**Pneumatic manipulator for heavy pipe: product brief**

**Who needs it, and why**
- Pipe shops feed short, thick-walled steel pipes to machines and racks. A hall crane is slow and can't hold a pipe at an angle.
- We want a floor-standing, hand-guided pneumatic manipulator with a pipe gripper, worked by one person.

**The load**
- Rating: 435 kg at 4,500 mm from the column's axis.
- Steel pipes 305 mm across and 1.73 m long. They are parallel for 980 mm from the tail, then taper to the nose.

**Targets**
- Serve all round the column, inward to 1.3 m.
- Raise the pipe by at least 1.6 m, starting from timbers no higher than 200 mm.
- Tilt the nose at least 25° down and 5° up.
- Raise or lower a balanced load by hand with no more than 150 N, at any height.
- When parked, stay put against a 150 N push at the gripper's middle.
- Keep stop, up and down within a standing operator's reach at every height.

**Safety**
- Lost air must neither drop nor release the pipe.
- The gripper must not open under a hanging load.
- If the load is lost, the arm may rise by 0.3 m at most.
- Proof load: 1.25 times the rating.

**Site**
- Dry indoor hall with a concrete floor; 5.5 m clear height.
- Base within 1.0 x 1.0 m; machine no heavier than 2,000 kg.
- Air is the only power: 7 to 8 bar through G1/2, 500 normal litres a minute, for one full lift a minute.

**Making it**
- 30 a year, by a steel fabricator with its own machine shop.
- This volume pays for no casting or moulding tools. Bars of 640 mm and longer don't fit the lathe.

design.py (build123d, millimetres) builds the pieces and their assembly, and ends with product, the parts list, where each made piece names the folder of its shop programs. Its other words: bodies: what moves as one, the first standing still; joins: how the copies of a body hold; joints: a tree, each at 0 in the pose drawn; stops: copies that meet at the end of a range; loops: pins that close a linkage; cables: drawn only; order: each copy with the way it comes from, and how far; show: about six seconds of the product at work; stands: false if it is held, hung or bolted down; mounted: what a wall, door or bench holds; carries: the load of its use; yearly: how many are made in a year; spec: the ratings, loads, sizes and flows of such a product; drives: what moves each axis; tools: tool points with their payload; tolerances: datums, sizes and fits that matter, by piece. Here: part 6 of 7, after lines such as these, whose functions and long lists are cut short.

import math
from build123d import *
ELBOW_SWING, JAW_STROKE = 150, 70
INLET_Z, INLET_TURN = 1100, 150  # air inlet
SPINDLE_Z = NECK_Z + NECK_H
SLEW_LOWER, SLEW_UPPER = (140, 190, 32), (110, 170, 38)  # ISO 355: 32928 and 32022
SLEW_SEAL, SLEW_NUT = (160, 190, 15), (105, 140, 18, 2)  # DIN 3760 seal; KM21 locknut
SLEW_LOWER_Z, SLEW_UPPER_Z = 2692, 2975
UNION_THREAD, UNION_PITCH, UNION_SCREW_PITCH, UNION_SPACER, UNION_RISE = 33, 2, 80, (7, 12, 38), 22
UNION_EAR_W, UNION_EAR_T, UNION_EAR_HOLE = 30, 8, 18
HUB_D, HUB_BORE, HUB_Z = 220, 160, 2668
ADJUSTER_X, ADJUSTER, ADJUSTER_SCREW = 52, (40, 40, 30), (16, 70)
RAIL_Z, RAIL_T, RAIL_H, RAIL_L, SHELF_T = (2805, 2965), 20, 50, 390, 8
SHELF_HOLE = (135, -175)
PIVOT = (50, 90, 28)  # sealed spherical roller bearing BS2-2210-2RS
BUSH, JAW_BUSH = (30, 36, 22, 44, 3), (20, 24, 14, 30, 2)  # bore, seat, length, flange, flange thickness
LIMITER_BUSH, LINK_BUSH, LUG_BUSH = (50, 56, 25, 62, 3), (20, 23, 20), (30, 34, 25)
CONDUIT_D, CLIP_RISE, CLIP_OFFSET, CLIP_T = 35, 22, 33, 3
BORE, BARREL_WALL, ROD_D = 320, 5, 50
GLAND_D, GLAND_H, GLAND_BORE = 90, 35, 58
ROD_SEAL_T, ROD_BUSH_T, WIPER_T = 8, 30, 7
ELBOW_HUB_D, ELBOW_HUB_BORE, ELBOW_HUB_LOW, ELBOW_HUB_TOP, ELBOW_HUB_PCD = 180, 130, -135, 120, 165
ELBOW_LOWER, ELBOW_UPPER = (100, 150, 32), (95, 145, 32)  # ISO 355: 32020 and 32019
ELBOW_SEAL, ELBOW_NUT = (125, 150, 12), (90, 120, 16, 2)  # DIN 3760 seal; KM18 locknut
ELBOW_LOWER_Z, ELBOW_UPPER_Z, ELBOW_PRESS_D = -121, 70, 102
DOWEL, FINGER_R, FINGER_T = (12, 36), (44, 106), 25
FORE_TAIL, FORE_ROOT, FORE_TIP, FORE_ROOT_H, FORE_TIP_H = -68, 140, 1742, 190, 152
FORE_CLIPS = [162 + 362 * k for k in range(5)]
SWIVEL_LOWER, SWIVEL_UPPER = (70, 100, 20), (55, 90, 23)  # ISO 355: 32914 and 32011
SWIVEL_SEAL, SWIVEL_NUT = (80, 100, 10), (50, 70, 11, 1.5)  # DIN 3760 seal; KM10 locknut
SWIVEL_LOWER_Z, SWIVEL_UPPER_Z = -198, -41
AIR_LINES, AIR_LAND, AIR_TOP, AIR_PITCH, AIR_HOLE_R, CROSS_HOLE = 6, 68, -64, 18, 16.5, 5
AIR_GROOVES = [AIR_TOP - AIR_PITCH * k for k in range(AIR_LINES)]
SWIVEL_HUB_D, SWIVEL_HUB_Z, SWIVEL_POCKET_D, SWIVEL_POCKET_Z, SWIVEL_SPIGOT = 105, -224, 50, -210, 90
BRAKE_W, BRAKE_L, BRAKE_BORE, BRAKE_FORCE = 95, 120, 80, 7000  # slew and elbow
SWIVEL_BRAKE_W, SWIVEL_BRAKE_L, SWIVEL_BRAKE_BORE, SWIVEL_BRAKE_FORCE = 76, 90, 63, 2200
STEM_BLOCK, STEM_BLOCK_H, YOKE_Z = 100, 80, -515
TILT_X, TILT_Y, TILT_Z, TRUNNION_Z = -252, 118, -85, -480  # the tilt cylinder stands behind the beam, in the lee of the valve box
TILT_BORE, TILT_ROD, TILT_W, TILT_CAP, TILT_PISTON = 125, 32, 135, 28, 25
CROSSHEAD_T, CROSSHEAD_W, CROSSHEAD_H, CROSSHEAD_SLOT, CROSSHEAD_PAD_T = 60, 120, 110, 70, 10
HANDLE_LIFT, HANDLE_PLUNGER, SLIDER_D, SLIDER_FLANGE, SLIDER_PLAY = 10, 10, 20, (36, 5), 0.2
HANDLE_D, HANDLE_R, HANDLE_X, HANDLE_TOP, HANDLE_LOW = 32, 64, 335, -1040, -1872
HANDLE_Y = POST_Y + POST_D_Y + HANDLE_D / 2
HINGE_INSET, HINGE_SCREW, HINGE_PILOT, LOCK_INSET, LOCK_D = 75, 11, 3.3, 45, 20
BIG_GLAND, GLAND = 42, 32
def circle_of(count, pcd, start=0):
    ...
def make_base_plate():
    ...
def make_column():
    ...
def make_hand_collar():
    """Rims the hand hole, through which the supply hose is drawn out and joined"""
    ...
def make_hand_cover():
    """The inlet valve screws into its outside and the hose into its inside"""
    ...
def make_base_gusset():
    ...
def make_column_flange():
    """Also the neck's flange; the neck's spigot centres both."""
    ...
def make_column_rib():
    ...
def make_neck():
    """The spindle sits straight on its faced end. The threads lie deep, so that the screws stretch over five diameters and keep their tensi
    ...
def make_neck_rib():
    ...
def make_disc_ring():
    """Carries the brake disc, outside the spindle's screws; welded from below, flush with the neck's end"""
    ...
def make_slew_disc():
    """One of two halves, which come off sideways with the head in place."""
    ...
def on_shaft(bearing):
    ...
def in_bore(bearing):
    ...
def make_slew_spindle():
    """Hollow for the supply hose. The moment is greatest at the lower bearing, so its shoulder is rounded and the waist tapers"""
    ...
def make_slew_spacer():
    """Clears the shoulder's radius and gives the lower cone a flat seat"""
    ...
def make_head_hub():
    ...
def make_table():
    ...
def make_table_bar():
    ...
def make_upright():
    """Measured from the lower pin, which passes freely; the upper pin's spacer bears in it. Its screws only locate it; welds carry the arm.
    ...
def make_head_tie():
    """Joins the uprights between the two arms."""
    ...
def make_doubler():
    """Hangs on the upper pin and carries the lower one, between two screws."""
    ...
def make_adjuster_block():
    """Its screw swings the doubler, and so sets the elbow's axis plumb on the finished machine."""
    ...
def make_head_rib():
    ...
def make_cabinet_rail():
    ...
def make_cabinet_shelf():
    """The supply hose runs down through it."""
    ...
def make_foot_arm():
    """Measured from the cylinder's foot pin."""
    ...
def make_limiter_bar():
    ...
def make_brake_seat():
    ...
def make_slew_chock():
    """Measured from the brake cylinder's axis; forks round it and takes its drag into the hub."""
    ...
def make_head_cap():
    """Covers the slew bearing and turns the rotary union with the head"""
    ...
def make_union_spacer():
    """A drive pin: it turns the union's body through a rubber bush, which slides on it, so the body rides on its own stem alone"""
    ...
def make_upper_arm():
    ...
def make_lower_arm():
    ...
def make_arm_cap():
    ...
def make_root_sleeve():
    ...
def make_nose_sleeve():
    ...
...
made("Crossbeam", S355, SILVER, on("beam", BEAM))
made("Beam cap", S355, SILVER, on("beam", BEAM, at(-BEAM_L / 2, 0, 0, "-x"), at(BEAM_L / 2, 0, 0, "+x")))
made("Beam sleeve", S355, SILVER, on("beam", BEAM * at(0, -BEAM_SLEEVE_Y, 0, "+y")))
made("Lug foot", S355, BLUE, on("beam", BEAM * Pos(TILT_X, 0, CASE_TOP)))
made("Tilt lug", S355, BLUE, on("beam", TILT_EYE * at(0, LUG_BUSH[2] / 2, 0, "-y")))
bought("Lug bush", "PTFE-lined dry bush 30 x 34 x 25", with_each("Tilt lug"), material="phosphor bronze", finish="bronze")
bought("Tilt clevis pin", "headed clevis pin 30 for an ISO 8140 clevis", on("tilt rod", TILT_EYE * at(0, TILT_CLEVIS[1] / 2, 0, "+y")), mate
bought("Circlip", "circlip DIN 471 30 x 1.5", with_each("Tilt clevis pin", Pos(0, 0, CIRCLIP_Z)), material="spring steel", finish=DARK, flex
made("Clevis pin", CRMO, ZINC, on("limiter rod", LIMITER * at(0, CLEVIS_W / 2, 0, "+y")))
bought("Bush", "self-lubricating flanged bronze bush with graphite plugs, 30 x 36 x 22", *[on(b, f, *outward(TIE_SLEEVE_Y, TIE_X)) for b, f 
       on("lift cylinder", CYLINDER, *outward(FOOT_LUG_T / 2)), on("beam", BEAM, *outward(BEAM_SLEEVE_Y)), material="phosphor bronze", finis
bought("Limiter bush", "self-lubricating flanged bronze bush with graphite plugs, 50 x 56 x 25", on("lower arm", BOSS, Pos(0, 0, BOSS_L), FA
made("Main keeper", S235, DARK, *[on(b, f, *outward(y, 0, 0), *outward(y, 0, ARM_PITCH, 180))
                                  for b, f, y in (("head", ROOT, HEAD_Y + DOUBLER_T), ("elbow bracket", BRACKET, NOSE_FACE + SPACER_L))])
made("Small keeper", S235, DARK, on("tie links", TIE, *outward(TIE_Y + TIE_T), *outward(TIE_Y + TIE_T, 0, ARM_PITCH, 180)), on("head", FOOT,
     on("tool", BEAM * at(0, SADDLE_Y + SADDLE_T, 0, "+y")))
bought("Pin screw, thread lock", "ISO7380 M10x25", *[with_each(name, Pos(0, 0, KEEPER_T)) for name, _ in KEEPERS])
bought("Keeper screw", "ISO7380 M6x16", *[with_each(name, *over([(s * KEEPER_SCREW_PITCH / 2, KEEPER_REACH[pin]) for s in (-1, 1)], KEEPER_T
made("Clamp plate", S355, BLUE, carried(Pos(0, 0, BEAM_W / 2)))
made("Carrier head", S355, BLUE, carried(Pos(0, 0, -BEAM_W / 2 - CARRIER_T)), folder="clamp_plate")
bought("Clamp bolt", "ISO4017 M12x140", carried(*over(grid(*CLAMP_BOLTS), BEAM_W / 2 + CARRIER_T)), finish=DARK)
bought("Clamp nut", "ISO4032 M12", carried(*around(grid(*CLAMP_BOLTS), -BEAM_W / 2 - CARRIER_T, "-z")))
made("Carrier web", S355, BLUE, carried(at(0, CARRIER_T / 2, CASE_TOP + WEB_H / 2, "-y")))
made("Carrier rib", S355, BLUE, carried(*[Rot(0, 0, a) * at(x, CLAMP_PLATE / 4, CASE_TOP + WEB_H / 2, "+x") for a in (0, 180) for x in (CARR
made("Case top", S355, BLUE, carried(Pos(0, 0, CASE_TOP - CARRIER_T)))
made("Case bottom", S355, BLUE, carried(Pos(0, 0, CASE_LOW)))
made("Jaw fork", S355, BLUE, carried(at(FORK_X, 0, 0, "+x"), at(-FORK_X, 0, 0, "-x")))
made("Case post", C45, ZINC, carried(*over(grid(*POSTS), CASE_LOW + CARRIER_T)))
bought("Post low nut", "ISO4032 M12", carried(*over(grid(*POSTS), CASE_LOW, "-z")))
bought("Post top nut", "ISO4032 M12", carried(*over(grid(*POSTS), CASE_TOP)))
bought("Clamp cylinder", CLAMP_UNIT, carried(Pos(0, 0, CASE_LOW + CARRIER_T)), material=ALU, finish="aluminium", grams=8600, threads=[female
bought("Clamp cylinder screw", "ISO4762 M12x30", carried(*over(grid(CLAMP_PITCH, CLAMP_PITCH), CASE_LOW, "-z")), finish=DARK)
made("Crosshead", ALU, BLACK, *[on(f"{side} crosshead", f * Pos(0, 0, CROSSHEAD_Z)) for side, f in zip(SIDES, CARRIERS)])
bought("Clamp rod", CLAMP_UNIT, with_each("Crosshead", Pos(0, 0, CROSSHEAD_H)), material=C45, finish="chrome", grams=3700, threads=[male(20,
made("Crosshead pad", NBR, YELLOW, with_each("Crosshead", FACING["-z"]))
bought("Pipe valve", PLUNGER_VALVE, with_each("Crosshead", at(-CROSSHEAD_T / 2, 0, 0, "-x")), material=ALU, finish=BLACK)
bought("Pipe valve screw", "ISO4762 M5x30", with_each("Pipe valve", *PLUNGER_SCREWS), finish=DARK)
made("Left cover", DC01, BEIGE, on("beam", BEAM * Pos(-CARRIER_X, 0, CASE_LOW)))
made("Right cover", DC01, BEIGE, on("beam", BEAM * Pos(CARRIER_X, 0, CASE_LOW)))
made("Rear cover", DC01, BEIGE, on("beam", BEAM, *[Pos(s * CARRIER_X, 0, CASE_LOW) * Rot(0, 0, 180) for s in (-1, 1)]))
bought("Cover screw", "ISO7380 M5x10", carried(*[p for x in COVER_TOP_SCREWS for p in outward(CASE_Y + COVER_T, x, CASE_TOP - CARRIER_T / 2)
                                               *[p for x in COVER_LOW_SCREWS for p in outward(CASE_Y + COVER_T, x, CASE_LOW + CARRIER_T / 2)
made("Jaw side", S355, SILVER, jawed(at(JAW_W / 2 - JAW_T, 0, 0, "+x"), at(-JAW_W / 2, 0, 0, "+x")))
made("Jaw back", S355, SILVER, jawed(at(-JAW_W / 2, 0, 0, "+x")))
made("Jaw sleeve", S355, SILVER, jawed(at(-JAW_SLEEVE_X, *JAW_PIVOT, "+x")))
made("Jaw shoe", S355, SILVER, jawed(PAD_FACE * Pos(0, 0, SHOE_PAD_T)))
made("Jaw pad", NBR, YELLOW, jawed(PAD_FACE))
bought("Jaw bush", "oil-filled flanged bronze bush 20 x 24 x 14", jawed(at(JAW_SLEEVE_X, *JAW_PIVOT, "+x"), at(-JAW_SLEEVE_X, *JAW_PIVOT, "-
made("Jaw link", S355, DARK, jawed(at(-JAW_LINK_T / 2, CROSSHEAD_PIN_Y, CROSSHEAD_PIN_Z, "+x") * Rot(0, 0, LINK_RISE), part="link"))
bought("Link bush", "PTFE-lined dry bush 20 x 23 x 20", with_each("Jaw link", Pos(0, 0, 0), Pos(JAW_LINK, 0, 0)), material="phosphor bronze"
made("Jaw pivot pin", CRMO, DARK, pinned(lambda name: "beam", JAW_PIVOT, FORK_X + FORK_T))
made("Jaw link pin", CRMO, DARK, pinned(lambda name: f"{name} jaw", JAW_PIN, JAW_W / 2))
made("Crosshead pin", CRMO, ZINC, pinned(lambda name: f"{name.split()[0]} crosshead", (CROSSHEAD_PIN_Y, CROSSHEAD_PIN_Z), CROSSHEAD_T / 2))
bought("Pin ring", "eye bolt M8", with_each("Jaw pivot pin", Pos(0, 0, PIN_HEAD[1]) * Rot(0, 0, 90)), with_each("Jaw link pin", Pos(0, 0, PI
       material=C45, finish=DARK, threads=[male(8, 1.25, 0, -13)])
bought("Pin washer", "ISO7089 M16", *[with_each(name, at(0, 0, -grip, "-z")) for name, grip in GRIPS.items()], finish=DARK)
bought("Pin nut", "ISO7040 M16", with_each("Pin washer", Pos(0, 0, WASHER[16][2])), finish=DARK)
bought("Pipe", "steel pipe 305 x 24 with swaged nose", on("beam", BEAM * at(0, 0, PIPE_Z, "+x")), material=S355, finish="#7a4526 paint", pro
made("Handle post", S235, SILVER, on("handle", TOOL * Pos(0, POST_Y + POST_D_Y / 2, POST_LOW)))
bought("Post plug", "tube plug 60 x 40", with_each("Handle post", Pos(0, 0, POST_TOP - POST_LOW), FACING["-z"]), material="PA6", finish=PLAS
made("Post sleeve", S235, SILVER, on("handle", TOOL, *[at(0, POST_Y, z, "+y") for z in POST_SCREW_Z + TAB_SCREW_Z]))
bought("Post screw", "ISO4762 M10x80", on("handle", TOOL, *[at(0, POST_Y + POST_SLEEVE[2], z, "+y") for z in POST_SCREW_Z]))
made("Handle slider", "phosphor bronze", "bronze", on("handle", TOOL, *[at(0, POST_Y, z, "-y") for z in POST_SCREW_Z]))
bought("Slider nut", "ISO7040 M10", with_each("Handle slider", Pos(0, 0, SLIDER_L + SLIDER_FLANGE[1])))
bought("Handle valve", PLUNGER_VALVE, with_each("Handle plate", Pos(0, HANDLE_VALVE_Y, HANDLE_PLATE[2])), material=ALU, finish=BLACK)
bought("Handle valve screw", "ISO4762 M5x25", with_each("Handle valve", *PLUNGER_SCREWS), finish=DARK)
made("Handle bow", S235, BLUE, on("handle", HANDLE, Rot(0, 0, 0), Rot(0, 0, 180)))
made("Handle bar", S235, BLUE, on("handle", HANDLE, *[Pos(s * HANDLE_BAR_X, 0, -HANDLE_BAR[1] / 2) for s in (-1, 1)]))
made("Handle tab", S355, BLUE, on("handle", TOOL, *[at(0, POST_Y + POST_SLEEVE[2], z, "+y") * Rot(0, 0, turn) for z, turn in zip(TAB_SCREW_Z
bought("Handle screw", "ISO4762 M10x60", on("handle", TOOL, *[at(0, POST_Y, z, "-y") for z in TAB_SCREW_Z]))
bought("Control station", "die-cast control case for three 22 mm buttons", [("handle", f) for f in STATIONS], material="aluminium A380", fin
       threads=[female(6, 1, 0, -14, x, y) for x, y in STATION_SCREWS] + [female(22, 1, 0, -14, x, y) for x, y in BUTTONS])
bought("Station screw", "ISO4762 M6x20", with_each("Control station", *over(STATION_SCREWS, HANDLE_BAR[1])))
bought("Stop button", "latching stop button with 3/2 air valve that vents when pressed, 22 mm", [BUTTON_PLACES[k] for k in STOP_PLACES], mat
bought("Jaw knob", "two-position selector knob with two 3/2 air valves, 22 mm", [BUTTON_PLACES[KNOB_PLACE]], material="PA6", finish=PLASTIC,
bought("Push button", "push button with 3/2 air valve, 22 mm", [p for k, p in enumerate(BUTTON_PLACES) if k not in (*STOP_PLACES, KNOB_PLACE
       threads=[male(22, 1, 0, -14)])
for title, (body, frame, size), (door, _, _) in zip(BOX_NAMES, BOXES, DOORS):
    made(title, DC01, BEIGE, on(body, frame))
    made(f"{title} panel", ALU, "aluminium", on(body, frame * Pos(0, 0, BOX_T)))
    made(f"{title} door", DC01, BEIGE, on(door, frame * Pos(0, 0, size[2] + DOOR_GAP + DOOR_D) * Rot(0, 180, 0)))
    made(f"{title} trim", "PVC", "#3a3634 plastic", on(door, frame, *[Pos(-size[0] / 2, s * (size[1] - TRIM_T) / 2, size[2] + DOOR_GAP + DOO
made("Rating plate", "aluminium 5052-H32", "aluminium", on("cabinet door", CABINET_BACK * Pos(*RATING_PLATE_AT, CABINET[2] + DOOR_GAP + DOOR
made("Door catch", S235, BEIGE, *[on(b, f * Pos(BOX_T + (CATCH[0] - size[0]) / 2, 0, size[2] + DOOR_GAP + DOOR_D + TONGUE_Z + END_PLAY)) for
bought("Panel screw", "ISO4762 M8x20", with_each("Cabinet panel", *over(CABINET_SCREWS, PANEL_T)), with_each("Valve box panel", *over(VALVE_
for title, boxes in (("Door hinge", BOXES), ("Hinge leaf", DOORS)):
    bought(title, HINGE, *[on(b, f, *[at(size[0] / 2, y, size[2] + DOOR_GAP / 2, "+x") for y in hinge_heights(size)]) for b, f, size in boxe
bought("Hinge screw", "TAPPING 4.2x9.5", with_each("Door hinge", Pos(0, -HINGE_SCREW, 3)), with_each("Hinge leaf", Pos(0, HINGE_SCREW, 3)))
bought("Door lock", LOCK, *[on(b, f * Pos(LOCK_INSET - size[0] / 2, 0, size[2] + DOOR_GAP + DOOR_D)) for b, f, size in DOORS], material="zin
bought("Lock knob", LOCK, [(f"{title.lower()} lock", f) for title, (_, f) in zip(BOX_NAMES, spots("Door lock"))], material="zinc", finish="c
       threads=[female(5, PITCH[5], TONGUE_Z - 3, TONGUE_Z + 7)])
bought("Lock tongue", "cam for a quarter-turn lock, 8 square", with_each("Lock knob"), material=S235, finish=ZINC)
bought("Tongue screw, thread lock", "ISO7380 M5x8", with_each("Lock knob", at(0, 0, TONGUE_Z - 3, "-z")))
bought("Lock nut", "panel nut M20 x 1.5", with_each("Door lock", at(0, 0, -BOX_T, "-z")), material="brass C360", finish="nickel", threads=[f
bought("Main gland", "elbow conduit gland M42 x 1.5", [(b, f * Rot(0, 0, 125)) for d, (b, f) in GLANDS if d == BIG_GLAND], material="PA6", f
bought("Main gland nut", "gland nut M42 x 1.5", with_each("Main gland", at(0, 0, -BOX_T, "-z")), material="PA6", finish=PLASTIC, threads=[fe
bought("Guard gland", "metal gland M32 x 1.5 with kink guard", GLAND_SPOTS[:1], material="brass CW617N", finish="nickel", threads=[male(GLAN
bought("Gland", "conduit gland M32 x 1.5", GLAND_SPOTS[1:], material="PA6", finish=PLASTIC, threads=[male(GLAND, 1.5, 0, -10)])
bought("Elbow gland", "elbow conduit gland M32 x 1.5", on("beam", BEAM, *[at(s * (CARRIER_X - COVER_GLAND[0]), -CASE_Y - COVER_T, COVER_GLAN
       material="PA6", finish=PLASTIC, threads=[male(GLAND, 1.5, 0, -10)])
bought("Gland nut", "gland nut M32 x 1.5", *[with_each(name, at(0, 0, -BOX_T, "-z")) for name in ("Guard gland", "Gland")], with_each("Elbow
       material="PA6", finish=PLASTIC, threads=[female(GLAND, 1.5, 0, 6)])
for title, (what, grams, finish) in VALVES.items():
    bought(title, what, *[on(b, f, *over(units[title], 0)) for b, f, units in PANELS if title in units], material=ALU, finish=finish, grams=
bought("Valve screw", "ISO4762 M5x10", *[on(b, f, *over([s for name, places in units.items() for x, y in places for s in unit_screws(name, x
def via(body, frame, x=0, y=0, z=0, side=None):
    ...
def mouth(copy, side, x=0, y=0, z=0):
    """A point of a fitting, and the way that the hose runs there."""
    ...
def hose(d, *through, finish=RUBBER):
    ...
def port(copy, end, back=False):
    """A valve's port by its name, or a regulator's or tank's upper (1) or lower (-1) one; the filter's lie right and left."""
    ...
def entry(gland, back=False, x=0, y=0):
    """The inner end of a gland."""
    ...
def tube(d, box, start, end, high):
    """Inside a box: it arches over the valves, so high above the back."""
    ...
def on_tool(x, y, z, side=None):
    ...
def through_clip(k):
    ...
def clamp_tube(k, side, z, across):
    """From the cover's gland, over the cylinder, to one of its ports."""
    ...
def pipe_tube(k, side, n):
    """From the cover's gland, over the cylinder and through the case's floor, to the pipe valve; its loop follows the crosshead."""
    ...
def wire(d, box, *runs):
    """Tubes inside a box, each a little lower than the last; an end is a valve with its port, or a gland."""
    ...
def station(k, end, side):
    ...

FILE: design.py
BLUE_TUBE, TANK_END = "#2f7fd0 plastic", (158, 62)
TANK_TOP, TANK_LOW = mouth("Reservoir-1", "+y", 0, *TANK_END), mouth("Reservoir-1", "+y", 0, -TANK_END[0], TANK_END[1])
SIGNALS, LIFT_LINE, SLEW_LINE, SUPPLY, RIGHT_JAWS, TILT_LINES, LEFT_JAWS, SWIVEL_LINES, HANDLE_LINES = every("Guard gland") + every("Gland")
ARM_LINES, BUNDLE = "Main gland-1", circle_of(AIR_LINES, 16.5)
BRAKE_PORT, SWIVEL_BRAKE_PORT = [(0, -width / 2 - BRAKE_PORT_L, BRAKE_PORT_Z) for width in (BRAKE_W, SWIVEL_BRAKE_W)]
FILTERED, CYLINDER_LINE, DRIVE_AIR, BRAKE_LINE, TWO_HANDS = ("Filter regulator-1", -1), ("Selector valve-1", "P"), ("Stop valve-1", "A"), ("Brake valve-1", "A"), mouth("Two hand block-1", "+z", z=72)
STORED, SENSED, EMPTY, FLOAT = ("Check valve-1", "2"), ("Memory valve-1", "1"), ("Precision regulator-1", -1), ("Delay valve-1", "2")
GRIPPER_AIR, GRIPPED = ("Stop valve-1", "P"), ("Not valve-1", "2")
HOSES = [
    # supply, lift line, the five tubes to the valves on the cylinder, and the conduit to the slew brake
    hose(16, mouth("Hose end-1", "+z", z=HOSE_END_L), via("column", FLOOR, 0, 0, INLET_Z + 200, "+z"), mouth("Hose end-2", "-z", z=HOSE_END_L)),
    hose(16, mouth("Union body-1", "+x", 45, 0, UNION_PORT_Z), via("head", HEAD, 125, -60, 3155), via("head", HEAD, 140, -160, 3100), via("head", HEAD, *SHELF_HOLE, RAIL_Z[1] + 30, "-z"),
         via("head", HEAD, *SHELF_HOLE, RAIL_Z[0], "-z"), via("head", HEAD, 190, -190, 2640), via("head", HEAD, 185, -265, 2550), mouth(SUPPLY, "-z", z=GLAND_L)),
    hose(16, mouth(LIFT_LINE, "+z", z=GLAND_L), via("head", HEAD, -130, -320, 3340), via("head", HEAD, -420, -300, 3490), via("lift cylinder", TOP_PLUG, -170, -190, 100),
         mouth("Blocking valve-1", "-x", *BLOCKING_PORT)),
    *[hose(4, mouth(SIGNALS, "+z", 0, 5 * s, GUARD_L), via("head", HEAD, 60, -305 - 5 * s, 3375), via("head", HEAD, -130, -295 - 5 * s, 3400), via("head", HEAD, -420, -272 - 5 * s, 3480),
           via("lift cylinder", TOP_PLUG, -185 + 5 * s, -130, 70), *end)
      for s, end in ((2, [mouth("Blocking valve-1", "-x", *BLOCKING_PILOT)]), *[(1 - k, [mouth("Set down valve-1", "-x", *p)]) for k, p in enumerate(SET_DOWN_PORTS)],
                     (-2, [via("lift cylinder", TOP_PLUG, -165, 0, 55), mouth("Dump valve-1", "-x", *DUMP_PILOT)]))],
    hose(16, mouth(SLEW_LINE, "+z", z=GLAND_L), via("head", HEAD, 270, -255, 2565), via("head", HEAD, 275, -185, 2630), via("head", HEAD, 225, -150, 2715), mouth("Brake cylinder-1", "+y", *BRAKE_PORT)),
    # the conduit along the arm, and what leaves it
    hose(CONDUIT_D, mouth(ARM_LINES, "+y", 0, GLAND_ARM, MAIN_RISE), via("head", HEAD, 350, -205, 3225), via("head", HEAD, 385, -110, 3200), via("lower arm", LOWER, 385, -15, -165),
         *[through_clip(k) for k in range(1, 5)], via("elbow bracket", BRACKET, -50, -45, -210), via("elbow bracket", BRACKET, -60, -115, -330), via("elbow bracket", BRACKET, 60, -120, -430),
         via("elbow bracket", BRACKET, 230, -30, -430), *[through_clip(k) for k in range(5, 5 + len(FORE_CLIPS))], via("forearm", FORE, FORE_TIP, 0, -FORE_TIP_H - CLIP_RISE - 4),
         *[through_clip(k) for k in range(5 + len(FORE_CLIPS), len(CLIPS) + 1)]),
    hose(6, via("forearm", FORE, 145, -20, -214), via("forearm", FORE, 85, -80, -204), via("forearm", FORE, -10, -96, -155), via("forearm", FORE, -105, -96, -95), mouth("Brake cylinder-2", "+y", *BRAKE_PORT)),
    *[hose(8, via("forearm", WRIST, x - 34, y + 100, 105, "-z"), via("forearm", WRIST, x - 52, y + 128, 20), via("forearm", HOUSING, 122 + 9 * k, 0, z + 35), mouth(f"Air fitting-{k + 1}", "-z", z=22))
      for k, ((x, y), z) in enumerate(zip(BUNDLE, AIR_GROOVES))],
    # from the swivel to the valve box, and on to the brake, the tilt cylinder, the carriers and the handle
    *[hose(8, mouth(fitting, "+z", z=22), on_tool(-SWIVEL_HUB_D / 2 + 25, y, HOSE_WINDOW_Z + z, "-x"), on_tool(-SWIVEL_HUB_D / 2 - 5, y, HOSE_WINDOW_Z + z, "-x"), on_tool(-120 + y, -90, HOSE_WINDOW_Z + z),
           mouth(SWIVEL_LINES, "-z", y, z, GLAND_L)) for fitting, (z, y) in zip(every("Air fitting", 1, 2), BUNDLE)],
    hose(6, mouth(SWIVEL_LINES, "+z", z=GLAND_L), on_tool(-105, -95, -318), on_tool(-70, 60, -318), on_tool(70, 100, -312), mouth("Swivel brake cylinder-1", "+y", *SWIVEL_BRAKE_PORT)),
    *[hose(8, mouth(TILT_LINES, "+z", 5 * s, 0, GLAND_L), on_tool(-262, -150 - 8 * s, -716), on_tool(-195 + 8 * s, -122, -665), on_tool(-140 + 8 * s, -70, -580), on_tool(-125 + 8 * s, 50, -582),
           on_tool(-112 + 8 * s, TILT_Y + 14 * s, YOKE_Z, "+z"), on_tool(-118 + 8 * s, TILT_Y + 14 * s, TRUNNION_Z + z - 30), mouth("Tilt cylinder-1", "-x", TILT_W / 2 + TILT_VALVE_L, 0, z))
      for s, z in zip((-1, 1), TILT_PORTS)],
    # the left carrier's conduit hangs in a loop, which gives the 50 that the tilt asks
    hose(22, mouth(LEFT_JAWS, "+z", z=GLAND_L), on_tool(-245, -305, -752), on_tool(-170, -262, -735), on_tool(-150, -200, -680), on_tool(-152, -135, -730, "-z"),
         mouth("Elbow gland-1", "-y", 0, GLAND_ARM, GLAND_RISE)),
    hose(22, mouth(RIGHT_JAWS, "+z", z=GLAND_L), on_tool(-230, -228, -755), on_tool(-135, -178, -800), via("beam", BEAM, -55, -135, -94), via("beam", BEAM, 90, -126, -90),
         mouth("Elbow gland-2", "-y", 0, GLAND_ARM, GLAND_RISE)),
    *[clamp_tube(k, side, z, across) for k, side in enumerate((-1, 1)) for z, across in zip(CLAMP_PORTS, (-5, 5))],
    *[pipe_tube(k, side, n) for k, side in enumerate((-1, 1)) for n in (0, 1)],
    hose(25, mouth(HANDLE_LINES, "+z", z=GLAND_L), on_tool(-130, -215, -360), on_tool(-100, -60, -430), on_tool(-75, 120, -445), on_tool(-58, 260, -455), on_tool(-45, 480, -500), on_tool(-55, 650, -680),
         on_tool(-60, 655, -940), on_tool(-230, 655, -1060), on_tool(-270, 655, -1200), station(3, -1, "+y")),
    *[hose(4, on_tool(-45 + p[0] / 2, 480, -500), on_tool(-30 + p[0] / 2, 560, -350), on_tool(-p[0] - 5, 625, -295), mouth("Handle valve-1", "-y", *p)) for p in PIPE_PORTS],
    hose(25, station(3, 1, "+y"), station(4, -1, "+y")),
    hose(22, station(4, 1, "+y"), *[via("handle", TOOL, x, HANDLE_Y + y, HANDLE_LOW + z) for x, y, z in ((-220, -5, 66), (-135, 29, 4), (0, 29, 0), (135, 29, 4), (220, -5, 66))], station(5, -1, "+y")),
    hose(22, station(5, 1, "+y"), station(2, -1, "+y")),
    hose(22, station(2, 1, "+y"), station(1, -1, "+y")),
    *[hose(4, station(k, -1, "+y"), mouth(f"Control station-{k}", None, -12, y - 12 + side, -57), mouth(f"Control station-{k}", "+z", x, y + side, -45), finish=BLUE_TUBE)
      for k in range(1, len(STATIONS) + 1) for x, y in BUTTONS for side in (-5, 5)],
    # Where several tubes leave one port, it carries a push-in tee or manifold, which isn't drawn
    # The selector's two exhausts and the outlets that no tube leaves are plugged; the plugs aren't drawn
    # in the cabinet: supply and lift line; nothing that bleeds hangs behind the check valve
    *wire(14, 0, (SUPPLY, ("Filter regulator-1", 1)), (FILTERED, ("Check valve-1", "1")), (("Safety valve-1", "2"), ("Piloted regulator-1", 1)),
          (("Piloted regulator-1", -1), ("Selector valve-1", "A")), (CYLINDER_LINE, LIFT_LINE)),
    hose(14, port(*STORED), via("head", CABINET_BACK, 0, -150, 140), via("head", CABINET_BACK, -95, -160, 105), TANK_LOW, finish=BLUE_TUBE),

    hose(14, TANK_TOP, via("head", CABINET_BACK, -100, 248, 115), via("head", CABINET_BACK, -50, 190, 165), via("head", CABINET_BACK, 85, 0, 140), port("Safety valve-1", "1", True), finish=BLUE_TUBE),
    *wire(8, 0, (FILTERED, ("Supply valve-1", "P")), (("Supply valve-1", "A"), ARM_LINES)),
    *wire(10, 0, (STORED, ("Load regulator-1", -1)), (("Load regulator-1", 1), ("Load valve-1", "P")), (("Load valve-1", "A"), ("Selector valve-1", "B"))),
    hose(8, entry(ARM_LINES, y=8), via("head", CABINET_BACK, 150, 228, 90), via("head", CABINET_BACK, 190, 120, 110), via("head", CABINET_BACK, 180, -170, 100), entry(SLEW_LINE, True), finish=BLUE_TUBE),
    *wire(4, 0, (FILTERED, ("Supply valve-1", "14")),
          # the set-down valve has the gripper's air, and its answer goes along the arm
          (("Supply valve-1", "A"), SIGNALS), (SIGNALS, ARM_LINES),
          # up and down work the load valve, and either of them ends "float"
          (ARM_LINES, ("Load valve-1", "14")), (("Load valve-1", "14"), ("Shuttle valve-1", "1")),
          (("Load valve-1", "12"), ("Shuttle valve-1", "3")), (("Shuttle valve-1", "2"), ("Delay valve-1", "3")),
          # "float" is the brake line's air through the overload and delay valves
          (("Overload valve-1", "2"), ("Delay valve-1", "1")), (FLOAT, ("Selector valve-1", "14")), (FLOAT, ("Memory valve-1", "3"))),
    # from the arm: down, the brake line and no pipe; the last two go on to the blocking and dump valves
    *[hose(4, entry(ARM_LINES, x=5 * k - 5), via("head", CABINET_BACK, 92 - 5 * k, 238, 100), via("head", CABINET_BACK, 60 - 5 * k, 160, 150), via("head", CABINET_BACK, -10 - 30 * k, -110, 150),
           port(*end, True), finish=BLUE_TUBE) for k, end in enumerate((("Load valve-1", "12"), ("Overload valve-1", "1"), ("Part valve-1", "12")))],
    *wire(4, 0, (ARM_LINES, SIGNALS), (ARM_LINES, SIGNALS),
          # the cylinder's own pressure goes to the pilot tank; that, or the empty pressure if it is higher, pilots the regulator
          (SIGNALS, SENSED), (SENSED, ("Overload valve-1", "3")), (("Memory valve-1", "2"), ("Part valve-1", "1")), (("Part valve-1", "2"), ("Pilot tank-1", -1)),
          (("Pilot tank-1", 1), ("Shuttle valve-2", "3")), (FILTERED, ("Precision regulator-1", 1)), (EMPTY, ("Shuttle valve-2", "1")), (EMPTY, ("Part valve-1", "3")),
          (SENSED, ("Bleed valve-1", "1")), (STORED, ("Bleed valve-2", "1"))),
    tube(4, 0, port("Shuttle valve-2", "2"), mouth("Piloted regulator-1", "+y", 0, -36, 72), 130),
    # in the valve box: tilt and brakes have their air through the stop valve, the jaws ahead of it
    hose(8, port(*GRIPPER_AIR), via("tool", VALVE_BOX_BACK, 5, 125, 108), port("Precision regulator-2", 1, True), finish=BLUE_TUBE),
    *wire(8, 1, (SWIVEL_LINES, GRIPPER_AIR), (DRIVE_AIR, ("Tilt valve-1", "P")), (DRIVE_AIR, ("Brake valve-1", "P")),
          (("Precision regulator-2", -1), ("Jaw valve-1", "P")), (BRAKE_LINE, SWIVEL_LINES), *[((valve, "2"), SWIVEL_LINES) for valve in every("Quick exhaust valve")],
          *[((f"{valve} valve-1", side), gland) for valve, gland in (("Jaw", LEFT_JAWS), ("Jaw", RIGHT_JAWS), ("Tilt", TILT_LINES)) for side in "AB"]),
    # to the handle: supply for the stop buttons, drives' air, brake line, set down; from it: the stop buttons' answer, go, park, tilt, up and down
    *wire(4, 1, (SWIVEL_LINES, HANDLE_LINES), (DRIVE_AIR, HANDLE_LINES), (BRAKE_LINE, HANDLE_LINES), (SWIVEL_LINES, HANDLE_LINES), (HANDLE_LINES, ("Stop valve-1", "14")),
          (HANDLE_LINES, ("Shuttle valve-3", "1")), (HANDLE_LINES, ("Shuttle valve-3", "3")), (("Shuttle valve-3", "2"), ("Brake valve-1", "14")),
          (HANDLE_LINES, ("Tilt valve-1", "14")), (HANDLE_LINES, ("Tilt valve-1", "12")), *[(HANDLE_LINES, (valve, "1")) for valve in every("Quick exhaust valve")]),
    # two hands and the knob's "shut" close the jaws, and "gripped" sets the latch that keeps them so; two hands and its "open", which has its air from "set down", undo it and open them
    *wire(4, 1, (HANDLE_LINES, ("Two hand block-1", 1)), (HANDLE_LINES, ("Two hand block-1", -1)), (HANDLE_LINES, ("And valve-1", "3")), (HANDLE_LINES, ("And valve-2", "3")),
          (("And valve-1", "2"), ("Shuttle valve-4", "1")), (("Shuttle valve-4", "2"), ("Jaw valve-1", "14")), (("And valve-2", "2"), ("Jaw valve-1", "12")),
          (GRIPPER_AIR, ("Latch valve-1", "P")), (GRIPPED, ("Latch valve-1", "14")), (("And valve-2", "2"), ("Latch valve-1", "12")), (("Latch valve-1", "A"), ("Shuttle valve-4", "3"))),
    # a pipe valve passes air while it feels no pipe: both together give "no pipe", and either ends "gripped"
    *wire(4, 1, (GRIPPER_AIR, LEFT_JAWS), (GRIPPER_AIR, RIGHT_JAWS), (("And valve-3", "2"), SWIVEL_LINES),
          *[(gland, (valve, end)) for valve in ("And valve-3", "Shuttle valve-5") for gland, end in ((LEFT_JAWS, "1"), (RIGHT_JAWS, "3"))],
          (("And valve-1", "3"), ("Grip valve-1", "1")), (("Jaw valve-1", "A"), ("Grip valve-1", "3")), (("Grip valve-1", "2"), ("Not valve-1", "1")),
          (("Shuttle valve-5", "2"), ("Not valve-1", "3")), (GRIPPED, HANDLE_LINES)),
    *[tube(4, 1, TWO_HANDS, port(valve, "1", True), 110) for valve in ("And valve-1", "And valve-2")]]


# ================================================================ tolerances
def seats(size, *places):
    """Round faces, each as its radius and height, that are held closer than the process leaves them."""
    return {"general": "ISO 2768-mK", "features": [{"at": [r, 0, z], "size": size} for r, z in places]}


def race_seats(radius, size, lower, lower_z, upper, upper_z, origin=0):
    return seats(size, (radius(lower), lower_z + lower[2] / 2 - origin), (radius(upper), upper_z + upper[2] / 2 - origin))


SLEW_RACES, ELBOW_RACES = (SLEW_LOWER, SLEW_LOWER_Z, SLEW_UPPER, SLEW_UPPER_Z), (ELBOW_LOWER, ELBOW_LOWER_Z, ELBOW_UPPER, ELBOW_UPPER_Z)
SWIVEL_RACES = (SWIVEL_LOWER, SWIVEL_LOWER_Z, SWIVEL_UPPER, SWIVEL_UPPER_Z)
TOLERANCES = {
    "Slew spindle": race_seats(on_shaft, "js6", *SLEW_RACES, SPINDLE_Z), "Head hub": race_seats(in_bore, "JS7", *SLEW_RACES, HUB_Z),
    "Elbow spindle": race_seats(on_shaft, "js6", *ELBOW_RACES), "Elbow hub": race_seats(in_bore, "JS7", *ELBOW_RACES, ELBOW_HUB_LOW),
    "Swivel shaft": race_seats(on_shaft, "js6", *SWIVEL_RACES), "Swivel housing": race_seats(in_bore, "JS7", *SWIVEL_RACES),
    "Lever pin": seats("js6", *[(on_shaft(PIVOT), s * (LEVER_END - PIVOT[2] / 2)) for s in (-1, 1)]),
    "Top plug": seats("H7", (GLAND_BORE / 2, GLAND_TOP - WIPER_T - ROD_BUSH_T / 2)),
    "together": [["Elbow cap", "Elbow spindle"]]}

if __name__ == "__main__":
    assembly = Compound(children=[
        *copies("Base plate", make_base_plate()),  # Base plate
        *copies("Column", make_column()),  # Column
        *copies("Base gusset", make_base_gusset()),  # Base gusset
        *copies("Column flange", make_column_flange()),  # Column flange
        *copies("Column rib", make_column_rib()),  # Column rib
        *copies("Anchor", make_anchor()),  # Anchor
        *copies("Levelling screw", make_hex_bolt(20, 60)),  # Levelling screw
        *copies("Hand collar", make_hand_collar()),  # Hand collar
        *copies("Hand cover", make_hand_cover()),  # Hand cover
        *copies("Hand cover screw", make_cap_screw(8, 40)),  # Hand cover screw
        *copies("Air inlet", make_air_inlet()),  # Air inlet
        *copies("Neck flange", make_column_flange()),  # Neck flange
        *copies("Neck", make_neck()),  # Neck
        *copies("Neck rib", make_neck_rib()),  # Neck rib
        *copies("Flange bolt", make_hex_bolt(20, 70)),  # Flange bolt
        *copies("Flange washer", make_washer(20)),  # Flange washer
        *copies("Flange nut", make_nut(20)),  # Flange nut
        *copies("Disc ring", make_disc_ring()),  # Disc ring
        *copies("Slew disc", make_slew_disc()),  # Slew disc
        *copies("Slew disc screw, thread lock", make_sunk_screw(8, 20)),  # Slew disc screw, thread lock
        *copies("Slew spindle", make_slew_spindle()),  # Slew spindle
        *copies("Spindle washer", make_wedge_washer()),  # Spindle washer
        *copies("Spindle screw", make_hex_bolt(16, 110)),  # Spindle screw
        *copies("Slew spacer", make_slew_spacer()),  # Slew spacer
        *copies("Slew seal", make_lip_seal(SLEW_SEAL)),  # Slew seal
        *copies("Slew lower cone", make_cone(SLEW_LOWER)),  # Slew lower cone
        *copies("Slew lower cup", make_cup(SLEW_LOWER)),  # Slew lower cup
        *copies("Slew upper cone", make_cone(SLEW_UPPER)),  # Slew upper cone
        *copies("Slew upper cup", make_cup(SLEW_UPPER)),  # Slew upper cup
        *copies("Slew locknut", make_locknut(SLEW_NUT)),  # Slew locknut
        *copies("Union stem", make_union_stem()),  # Union stem
        *copies("Union body", make_union_body()),  # Union body
        *copies("Hose end", make_hose_end()),  # Hose end
        *copies("Head hub", make_head_hub()),  # Head hub
        *copies("Table", make_table()),  # Table
        *copies("Table bar", make_table_bar()),  # Table bar
        *copies("Upright", make_upright()),  # Upright
        *copies("Upright screw", make_cap_screw(12, 45)),  # Upright screw
        *copies("Head tie", make_head_tie()),  # Head tie
        *copies("Doubler", make_doubler()),  # Doubler
        *copies("Adjuster block", make_adjuster_block()),  # Adjuster block
        *copies("Adjuster screw, thread lock", make_hex_bolt(*ADJUSTER_SCREW)),  # Adjuster screw, thread lock
        *copies("Adjuster nut", make_nut(16)),  # Adjuster nut
        *copies("Head rib", make_head_rib()),  # Head rib
        *copies("Cabinet rail", make_cabinet_rail()),  # Cabinet rail
        *copies("Cabinet shelf", make_cabinet_shelf()),  # Cabinet shelf
        *copies("Foot arm", make_foot_arm()),  # Foot arm
        *copies("Limiter bar", make_limiter_bar()),  # Limiter bar
        *copies("Brake seat", make_brake_seat()),  # Brake seat
        *copies("Slew chock", make_slew_chock()),  # Slew chock
        *copies("Head cap", make_head_cap()),  # Head cap
        *copies("Head cap screw", make_cap_screw(8, 20)),  # Head cap screw
        *copies("Union spacer", make_union_spacer()),  # Union spacer
        *copies("Union screw", make_cap_screw(6, 45)),  # Union screw
        *copies("Union bush", make_grommet(UNION_SPACER[1] - 0.2, UNION_EAR_HOLE)),  # Union bush
        *copies("Lower arm", make_lower_arm()),  # Lower arm
        *copies("Upper arm", make_upper_arm()),  # Upper arm
        *copies("Arm cap", make_arm_cap()),  # Arm cap
        *copies("Root sleeve", make_root_sleeve()),  # Root sleeve
        *copies("Nose sleeve", make_nose_sleeve()),  # Nose sleeve
        *copies("Tie sleeve", make_tie_sleeve()),  # Tie sleeve
        *copies("Lower boss", make_lower_boss()),  # Lower boss
        *copies("Limiter plate", make_limiter_plate()),  # Limiter plate
        *copies("Limiter boss", make_limiter_boss()),  # Limiter boss
        *copies("Lever cheek", make_lever_cheek()),  # Lever cheek
        *copies("Hump", make_hump()),  # Hump
        *copies("Upper boss", make_upper_boss()),  # Upper boss
        *copies("Lever housing", make_lever_housing()),  # Lever housing
        *copies("Lever cap", make_lever_cap()),  # Lever cap
        *copies("Lever cap screw", make_button_screw(6, 16)),  # Lever cap screw
        *copies("Pivot outer ring", make_pivot_outer()),  # Pivot outer ring
        *copies("Pivot inner ring", make_pivot_inner()),  # Pivot inner ring
        *copies("Pivot spacer", make_pivot_spacer()),  # Pivot spacer
        *copies("Root pin", make_root_pin()),  # Root pin
        *copies("Nose pin", make_nose_pin()),  # Nose pin
        *copies("Tie link", make_tie_link()),  # Tie link
        *copies("Tie pin", make_tie_pin()),  # Tie pin
        *copies("Foot pin", make_foot_pin()),  # Foot pin
        *copies("Lever pin", make_lever_pin()),  # Lever pin
        *copies("Limiter block", make_limiter_block()),  # Limiter block
        *copies("Block cover", make_block_cover()),  # Block cover
        *copies("Block cover screw", make_button_screw(6, 12)),  # Block cover screw
        *copies("Block washer", make_block_washer()),  # Block washer
        *copies("Block screw, thread lock", make_button_screw(10, 25)),  # Block screw, thread lock
        *copies("Limiter rod", make_limiter_rod()),  # Limiter rod
        *copies("Limiter clevis", make_limiter_clevis()),  # Limiter clevis
        *copies("Limiter head", make_limiter_head()),  # Limiter head
        *copies("Limiter bolt, thread lock", make_hex_bolt(16, 35)),  # Limiter bolt, thread lock
        *copies("Stop nut", make_limiter_nut()),  # Stop nut
        *copies("Jam nut", make_limiter_nut()),  # Jam nut
        *copies("Limiter buffer", make_limiter_buffer()),  # Limiter buffer
        *copies("Cylinder foot", make_cylinder_foot()),  # Cylinder foot
        *copies("Bottom plate", make_bottom_plate()),  # Bottom plate
        *copies("Bottom plug", make_bottom_plug()),  # Bottom plug
        *copies("Barrel", make_barrel()),  # Barrel
        *copies("Top plug", make_top_plug()),  # Top plug
        *copies("Top plate", make_top_plate()),  # Top plate
        *copies("Plug ring", make_o_ring(315, 3)),  # Plug ring
        *copies("Tie rod", make_stud(16, TIE_ROD_L)),  # Tie rod
        *copies("Tie rod nut", make_nut(16)),  # Tie rod nut
        *copies("Rod seal", make_lip_seal((ROD_D, GLAND_BORE, ROD_SEAL_T - 1))),  # Rod seal
        *copies("Rod bush", make_rod_bush()),  # Rod bush
        *copies("Rod wiper", make_lip_seal((ROD_D, GLAND_BORE, WIPER_T))),  # Rod wiper
        *copies("Blocking valve", make_blocking_valve()),  # Blocking valve
        *copies("Set down valve", make_set_down_valve()),  # Set down valve
        *copies("Dump valve", make_dump_valve()),  # Dump valve
        *copies("Silencer", make_silencer()),  # Silencer
        *copies("Piston", make_piston()),  # Piston
        *copies("Piston seal", make_piston_seal()),  # Piston seal
        *copies("Guide band", make_guide_band()),  # Guide band
        *copies("Piston rod", make_piston_rod()),  # Piston rod
        *copies("Piston ring", make_o_ring(49, 2.5)),  # Piston ring
        *copies("Piston washer", make_washer(20)),  # Piston washer
        *copies("Piston screw, thread lock", make_cap_screw(20, 55)),  # Piston screw, thread lock
        *copies("Rod eye", make_rod_eye()),  # Rod eye
        *copies("Eye set screw", make_set_screw(10, 20)),  # Eye set screw
        *copies("Nose side", make_nose_side()),  # Nose side
        *copies("Nose bar", make_nose_bar()),  # Nose bar
        *copies("Nose rib", make_nose_rib()),  # Nose rib
        *copies("Nose brace", make_nose_brace()),  # Nose brace
        *copies("Nose floor", make_nose_floor()),  # Nose floor
        *copies("Nose deck", make_nose_deck()),  # Nose deck
        *copies("Nose front", make_nose_front()),  # Nose front
        *copies("Nose strip", make_nose_strip()),  # Nose strip
        *copies("Elbow hub", make_elbow_hub()),  # Elbow hub
        *copies("Grease nipple", make_grease_nipple()),  # Grease nipple
        *copies("Elbow disc", make_elbow_disc()),  # Elbow disc
        *copies("Elbow disc screw", make_sunk_screw(6, 25)),  # Elbow disc screw
        *copies("Stop bridge", make_stop_bridge()),  # Stop bridge
        *copies("Elbow stop", make_elbow_stop()),  # Elbow stop
        *copies("Stop pad", make_stop_pad()),  # Stop pad
        *copies("Dust ring", make_dust_ring()),  # Dust ring
        *copies("Elbow cap", make_elbow_cap()),  # Elbow cap
        *copies("Elbow cap screw", make_cap_screw(10, 35)),  # Elbow cap screw
        *copies("Stop finger", make_stop_finger()),  # Stop finger
        *copies("Cap dowel", make_dowel(*DOWEL)),  # Cap dowel
        *copies("Elbow seal", make_lip_seal(ELBOW_SEAL)),  # Elbow seal
        *copies("Elbow lower cone", make_cone(ELBOW_LOWER)),  # Elbow lower cone
        *copies("Elbow lower cup", make_cup(ELBOW_LOWER)),  # Elbow lower cup
        *copies("Elbow upper cone", make_cone(ELBOW_UPPER)),  # Elbow upper cone
        *copies("Elbow upper cup", make_cup(ELBOW_UPPER)),  # Elbow upper cup
        *copies("Elbow locknut", make_locknut(ELBOW_NUT)),  # Elbow locknut
        *copies("Elbow spindle", make_elbow_spindle()),  # Elbow spindle
        *copies("Forearm sleeve", make_forearm_sleeve()),  # Forearm sleeve
        *copies("Forearm block", make_forearm_block()),  # Forearm block
        *copies("Forearm root", make_forearm_root()),  # Forearm root
        *copies("Forearm top", make_forearm_top()),  # Forearm top
        *copies("Forearm bottom", make_forearm_bottom()),  # Forearm bottom
        *copies("Forearm side", make_forearm_side()),  # Forearm side
        *copies("Forearm tail", make_forearm_tail()),  # Forearm tail
        *copies("Elbow chock", make_elbow_chock()),  # Elbow chock
        *copies("Forearm tip", make_forearm_tip()),  # Forearm tip
        *copies("Tongue", make_tongue()),  # Tongue
        *copies("Gooseneck", make_gooseneck()),  # Gooseneck
        *copies("Gooseneck flange", make_gooseneck_flange()),  # Gooseneck flange
        *copies("Conduit clip", make_conduit_clip()),  # Conduit clip
        *copies("Clip screw", make_button_screw(6, 10)),  # Clip screw
        *copies("Swivel housing", make_swivel_housing()),  # Swivel housing
        *copies("Housing screw", make_cap_screw(12, 55)),  # Housing screw
        *copies("Swivel disc", make_swivel_disc()),  # Swivel disc
        *copies("Disc screw", make_sunk_screw(6, 20)),  # Disc screw
        *copies("Swivel seal", make_lip_seal(SWIVEL_SEAL)),  # Swivel seal
        *copies("Swivel lower cone", make_cone(SWIVEL_LOWER)),  # Swivel lower cone
        *copies("Swivel lower cup", make_cup(SWIVEL_LOWER)),  # Swivel lower cup
        *copies("Swivel upper cone", make_cone(SWIVEL_UPPER)),  # Swivel upper cone
        *copies("Swivel upper cup", make_cup(SWIVEL_UPPER)),  # Swivel upper cup
        *copies("Swivel locknut", make_locknut(SWIVEL_NUT)),  # Swivel locknut
        *copies("Swivel shaft", make_swivel_shaft()),  # Swivel shaft
        *copies("Swivel flange", make_swivel_flange()),  # Swivel flange
        *copies("Swivel ring", make_o_ring(67, 3)),  # Swivel ring
        *copies("Grommet", make_grommet(27, HOSE_WINDOW_D)),  # Grommet
        *copies("Air fitting", make_air_fitting()),  # Air fitting
        *copies("Brake cylinder", make_brake_cylinder()),  # Brake cylinder
        *copies("Brake breather", make_brake_breather()),  # Brake breather
        *copies("Swivel brake cylinder", make_swivel_brake_cylinder()),  # Swivel brake cylinder
        *copies("Brake piston", make_brake_piston(BRAKE_BORE)),  # Brake piston
        *copies("Swivel brake piston", make_brake_piston(SWIVEL_BRAKE_BORE)),  # Swivel brake piston
        *copies("Brake lining", make_brake_lining()),  # Brake lining
        *copies("Brake plate", make_brake_plate()),  # Brake plate
        *copies("Calliper", make_calliper()),  # Calliper
        *copies("Elbow calliper", make_elbow_calliper()),  # Elbow calliper
        *copies("Brake angle", make_brake_angle()),  # Brake angle
        *copies("Elbow angle", make_elbow_angle()),  # Elbow angle
        *copies("Brake plate screw", make_cap_screw(8, 25)),  # Brake plate screw
        *copies("Calliper screw", make_cap_screw(8, 25)),  # Calliper screw
        *copies("Brake guide", make_brake_guide()),  # Brake guide
        *copies("Guide ring", make_o_ring(10, 2.65)),  # Guide ring
        *copies("Brake angle screw", make_cap_screw(10, 20)),  # Brake angle screw
        *copies("Elbow angle screw, thread lock", make_sunk_screw(8, 20)),  # Elbow angle screw, thread lock
        *copies("Swivel brake screw", make_sunk_screw(8, 35)),  # Swivel brake screw
        *copies("Stem flange", make_stem_flange()),  # Stem flange
        *copies("Stem screw", make_cap_screw(12, 40)),  # Stem screw
        *copies("Stem", make_stem()),  # Stem
        *copies("Stem gusset", make_stem_gusset()),  # Stem gusset
        *copies("Stem block", make_stem_block()),  # Stem block
        *copies("Saddle roof", make_saddle_roof()),  # Saddle roof
        *copies("Saddle gusset", make_saddle_gusset()),  # Saddle gusset
        *copies("Saddle cheek", make_saddle_cheek()),  # Saddle cheek
        *copies("Saddle frame", make_saddle_frame()),  # Saddle frame
        *copies("Saddle face", make_saddle_face()),  # Saddle face
        *copies("Yoke back", make_yoke_back()),  # Yoke back
        *copies("Yoke arm", make_yoke_arm()),  # Yoke arm
        *copies("Box arm", make_box_arm()),  # Box arm
        *copies("Box bracket", make_box_bracket()),  # Box bracket
        *copies("Handle arm", make_handle_arm()),  # Handle arm
        *copies("Handle plate", make_handle_plate()),  # Handle plate
        *copies("Tilt pin", make_tilt_pin()),  # Tilt pin
        *copies("Trunnion support", make_trunnion_support()),  # Trunnion support
        *copies("Support screw", make_cap_screw(12, 60)),  # Support screw
        *copies("Tilt cylinder", make_tilt_cylinder()),  # Tilt cylinder
        *copies("Tilt rod", make_tilt_rod()),  # Tilt rod
        *copies("Crossbeam", make_crossbeam()),  # Crossbeam
        *copies("Beam cap", make_beam_cap()),  # Beam cap
        *copies("Beam sleeve", make_beam_sleeve()),  # Beam sleeve
        *copies("Lug foot", make_lug_foot()),  # Lug foot
        *copies("Tilt lug", make_tilt_lug()),  # Tilt lug
        *copies("Lug bush", make_dry_bush(LUG_BUSH)),  # Lug bush
        *copies("Tilt clevis pin", make_tilt_clevis_pin()),  # Tilt clevis pin
        *copies("Circlip", make_circlip()),  # Circlip
        *copies("Clevis pin", make_clevis_pin()),  # Clevis pin
        *copies("Bush", make_bush(BUSH)),  # Bush
        *copies("Limiter bush", make_bush(LIMITER_BUSH)),  # Limiter bush
        *copies("Main keeper", make_main_keeper()),  # Main keeper
        *copies("Small keeper", make_small_keeper()),  # Small keeper
        *copies("Pin screw, thread lock", make_button_screw(10, 25)),  # Pin screw, thread lock
        *copies("Keeper screw", make_button_screw(6, 16)),  # Keeper screw
        *copies("Clamp plate", make_clamp_plate()),  # Clamp plate
        *copies("Carrier head", make_clamp_plate()),  # Carrier head
        *copies("Clamp bolt", make_hex_bolt(12, 140)),  # Clamp bolt
        *copies("Clamp nut", make_nut(12)),  # Clamp nut
        *copies("Carrier web", make_carrier_web()),  # Carrier web
        *copies("Carrier rib", make_carrier_rib()),  # Carrier rib
        *copies("Case top", make_case_top()),  # Case top
        *copies("Case bottom", make_case_bottom()),  # Case bottom
        *copies("Jaw fork", make_jaw_fork()),  # Jaw fork
        *copies("Case post", make_case_post()),  # Case post
        *copies("Post low nut", make_nut(12)),  # Post low nut
        *copies("Post top nut", make_nut(12)),  # Post top nut
        *copies("Clamp cylinder", make_clamp_cylinder()),  # Clamp cylinder
        *copies("Clamp cylinder screw", make_cap_screw(12, 30)),  # Clamp cylinder screw
        *copies("Crosshead", make_crosshead()),  # Crosshead
        *copies("Clamp rod", make_clamp_rod()),  # Clamp rod
        *copies("Crosshead pad", make_crosshead_pad()),  # Crosshead pad
        *copies("Pipe valve", make_plunger_valve(CROSSHEAD_PAD_T)),  # Pipe valve
        *copies("Pipe valve screw", make_cap_screw(5, 30)),  # Pipe valve screw
        *copies("Left cover", make_left_cover()),  # Left cover
        *copies("Right cover", make_right_cover()),  # Right cover
        *copies("Rear cover", make_rear_cover()),  # Rear cover
        *copies("Cover screw", make_button_screw(5, 10)),  # Cover screw
        *copies("Jaw side", make_jaw_side()),  # Jaw side
        *copies("Jaw back", make_jaw_back()),  # Jaw back
        *copies("Jaw sleeve", make_jaw_sleeve()),  # Jaw sleeve
        *copies("Jaw shoe", make_jaw_shoe()),  # Jaw shoe
        *copies("Jaw pad", make_jaw_pad()),  # Jaw pad
        *copies("Jaw bush", make_bush(JAW_BUSH)),  # Jaw bush
        *copies("Jaw link", make_jaw_link()),  # Jaw link
        *copies("Link bush", make_dry_bush(LINK_BUSH)),  # Link bush
        *copies("Jaw pivot pin", make_jaw_pivot_pin()),  # Jaw pivot pin
        *copies("Jaw link pin", make_jaw_link_pin()),  # Jaw link pin
        *copies("Crosshead pin", make_crosshead_pin()),  # Crosshead pin
        *copies("Pin ring", make_pin_ring()),  # Pin ring
        *copies("Pin washer", make_washer(16)),  # Pin washer
        *copies("Pin nut", make_lock_nut(16)),  # Pin nut
        *copies("Pipe", make_pipe()),  # Pipe
        *copies("Handle post", make_handle_post()),  # Handle post
        *copies("Post plug", make_post_plug()),  # Post plug
        *copies("Post sleeve", make_post_sleeve()),  # Post sleeve
        *copies("Post screw", make_cap_screw(10, 80)),  # Post screw
        *copies("Handle slider", make_handle_slider()),  # Handle slider
        *copies("Slider nut", make_lock_nut(10)),  # Slider nut
        *copies("Handle valve", make_plunger_valve(HANDLE_PLUNGER)),  # Handle valve
        *copies("Handle valve screw", make_cap_screw(5, 25)),  # Handle valve screw
        *copies("Handle bow", make_handle_bow()),  # Handle bow
        *copies("Handle bar", make_handle_bar()),  # Handle bar
        *copies("Handle tab", make_handle_tab()),  # Handle tab
        *copies("Handle screw", make_cap_screw(10, 60)),  # Handle screw
        *copies("Control station", make_control_station()),  # Control station
        *copies("Station screw", make_cap_screw(6, 20)),  # Station screw
        *copies("Stop button", make_stop_button()),  # Stop button
        *copies("Jaw knob", make_jaw_knob()),  # Jaw knob
        *copies("Push button", make_push_button()),  # Push button
        *copies("Cabinet", make_cabinet()),  # Cabinet
        *copies("Cabinet panel", make_cabinet_panel()),  # Cabinet panel
        *copies("Cabinet door", make_cabinet_door()),  # Cabinet door
        *copies("Cabinet trim", make_cabinet_trim()),  # Cabinet trim
        *copies("Valve box", make_valve_box()),  # Valve box
        *copies("Valve box panel", make_valve_box_panel()),  # Valve box panel
        *copies("Valve box door", make_valve_box_door()),  # Valve box door
        *copies("Valve box trim", make_valve_box_trim()),  # Valve box trim
        *copies("Rating plate", make_rating_plate()),  # Rating plate
        *copies("Door catch", make_door_catch()),  # Door catch
        *copies("Panel screw", make_cap_screw(8, 20)),  # Panel screw
        *copies("Door hinge", make_door_hinge()),  # Door hinge
        *copies("Hinge leaf", make_hinge_leaf()),  # Hinge leaf
        *copies("Hinge screw", make_tapping_screw(4.2, 9.5)),  # Hinge screw
        *copies("Door lock", make_door_lock()),  # Door lock
        *copies("Lock knob", make_lock_knob()),  # Lock knob
        *copies("Lock tongue", make_lock_tongue()),  # Lock tongue
        *copies("Tongue screw, thread lock", make_button_screw(5, 8)),  # Tongue screw, thread lock

        *copies("Lock nut", make_gland_nut(LOCK_D)),  # Lock nut
        *copies("Main gland", make_elbow_gland(BIG_GLAND, MAIN_RISE)),  # Main gland
        *copies("Main gland nut", make_gland_nut(BIG_GLAND)),  # Main gland nut
        *copies("Guard gland", make_gland(GUARD_L)),  # Guard gland
        *copies("Gland", make_gland(GLAND_L)),  # Gland
        *copies("Elbow gland", make_elbow_gland(GLAND, GLAND_RISE)),  # Elbow gland
        *copies("Gland nut", make_gland_nut(GLAND)),  # Gland nut
        *copies("Reservoir", make_reservoir()),  # Reservoir
        *copies("Filter regulator", make_filter_regulator()),  # Filter regulator
        *copies("Check valve", make_spool_valve(LINE_PORTS)),  # Check valve
        *copies("Safety valve", make_spool_valve(LINE_PORTS)),  # Safety valve
        *copies("Precision regulator", make_regulator("Precision regulator")),  # Precision regulator
        *copies("Load regulator", make_regulator("Load regulator")),  # Load regulator
        *copies("Piloted regulator", make_piloted_regulator()),  # Piloted regulator
        *copies("Pilot tank", make_pilot_tank()),  # Pilot tank
        *copies("Supply valve", make_spool_valve()),  # Supply valve
        *copies("Load valve", make_spool_valve()),  # Load valve
        *copies("Selector valve", make_spool_valve()),  # Selector valve
        *copies("Stop valve", make_spool_valve()),  # Stop valve
        *copies("Brake valve", make_spool_valve()),  # Brake valve
        *copies("Jaw valve", make_spool_valve()),  # Jaw valve
        *copies("Latch valve", make_spool_valve()),  # Latch valve
        *copies("Tilt valve", make_spool_valve()),  # Tilt valve
        *copies("Memory valve", make_logic_valve()),  # Memory valve
        *copies("Part valve", make_logic_valve(PART_PORTS)),  # Part valve
        *copies("Delay valve", make_logic_valve()),  # Delay valve
        *copies("Overload valve", make_logic_valve()),  # Overload valve
        *copies("Not valve", make_logic_valve()),  # Not valve
        *copies("Quick exhaust valve", make_logic_valve(EXHAUST_PORTS)),  # Quick exhaust valve
        *copies("Bleed valve", make_bleed_valve()),  # Bleed valve
        *copies("Shuttle valve", make_logic_valve()),  # Shuttle valve
        *copies("And valve", make_logic_valve()),  # And valve
        *copies("Grip valve", make_logic_valve()),  # Grip valve
        *copies("Two hand block", make_two_hand_block()),  # Two hand block
        *copies("Valve screw", make_cap_screw(5, 10)),  # Valve screw
    ])

BODIES = ["column"] + sorted({body for body, _ in COPIES.values()} - {"column"})
SHUT, OPEN = [{f"{side} clamp": stroke for side in SIDES} for stroke in (0, JAW_STROKE)]

product = {
    "name": "Pneumatic column manipulator with pipe gripper",
    "yearly": 30,
    "pieces": PIECES,
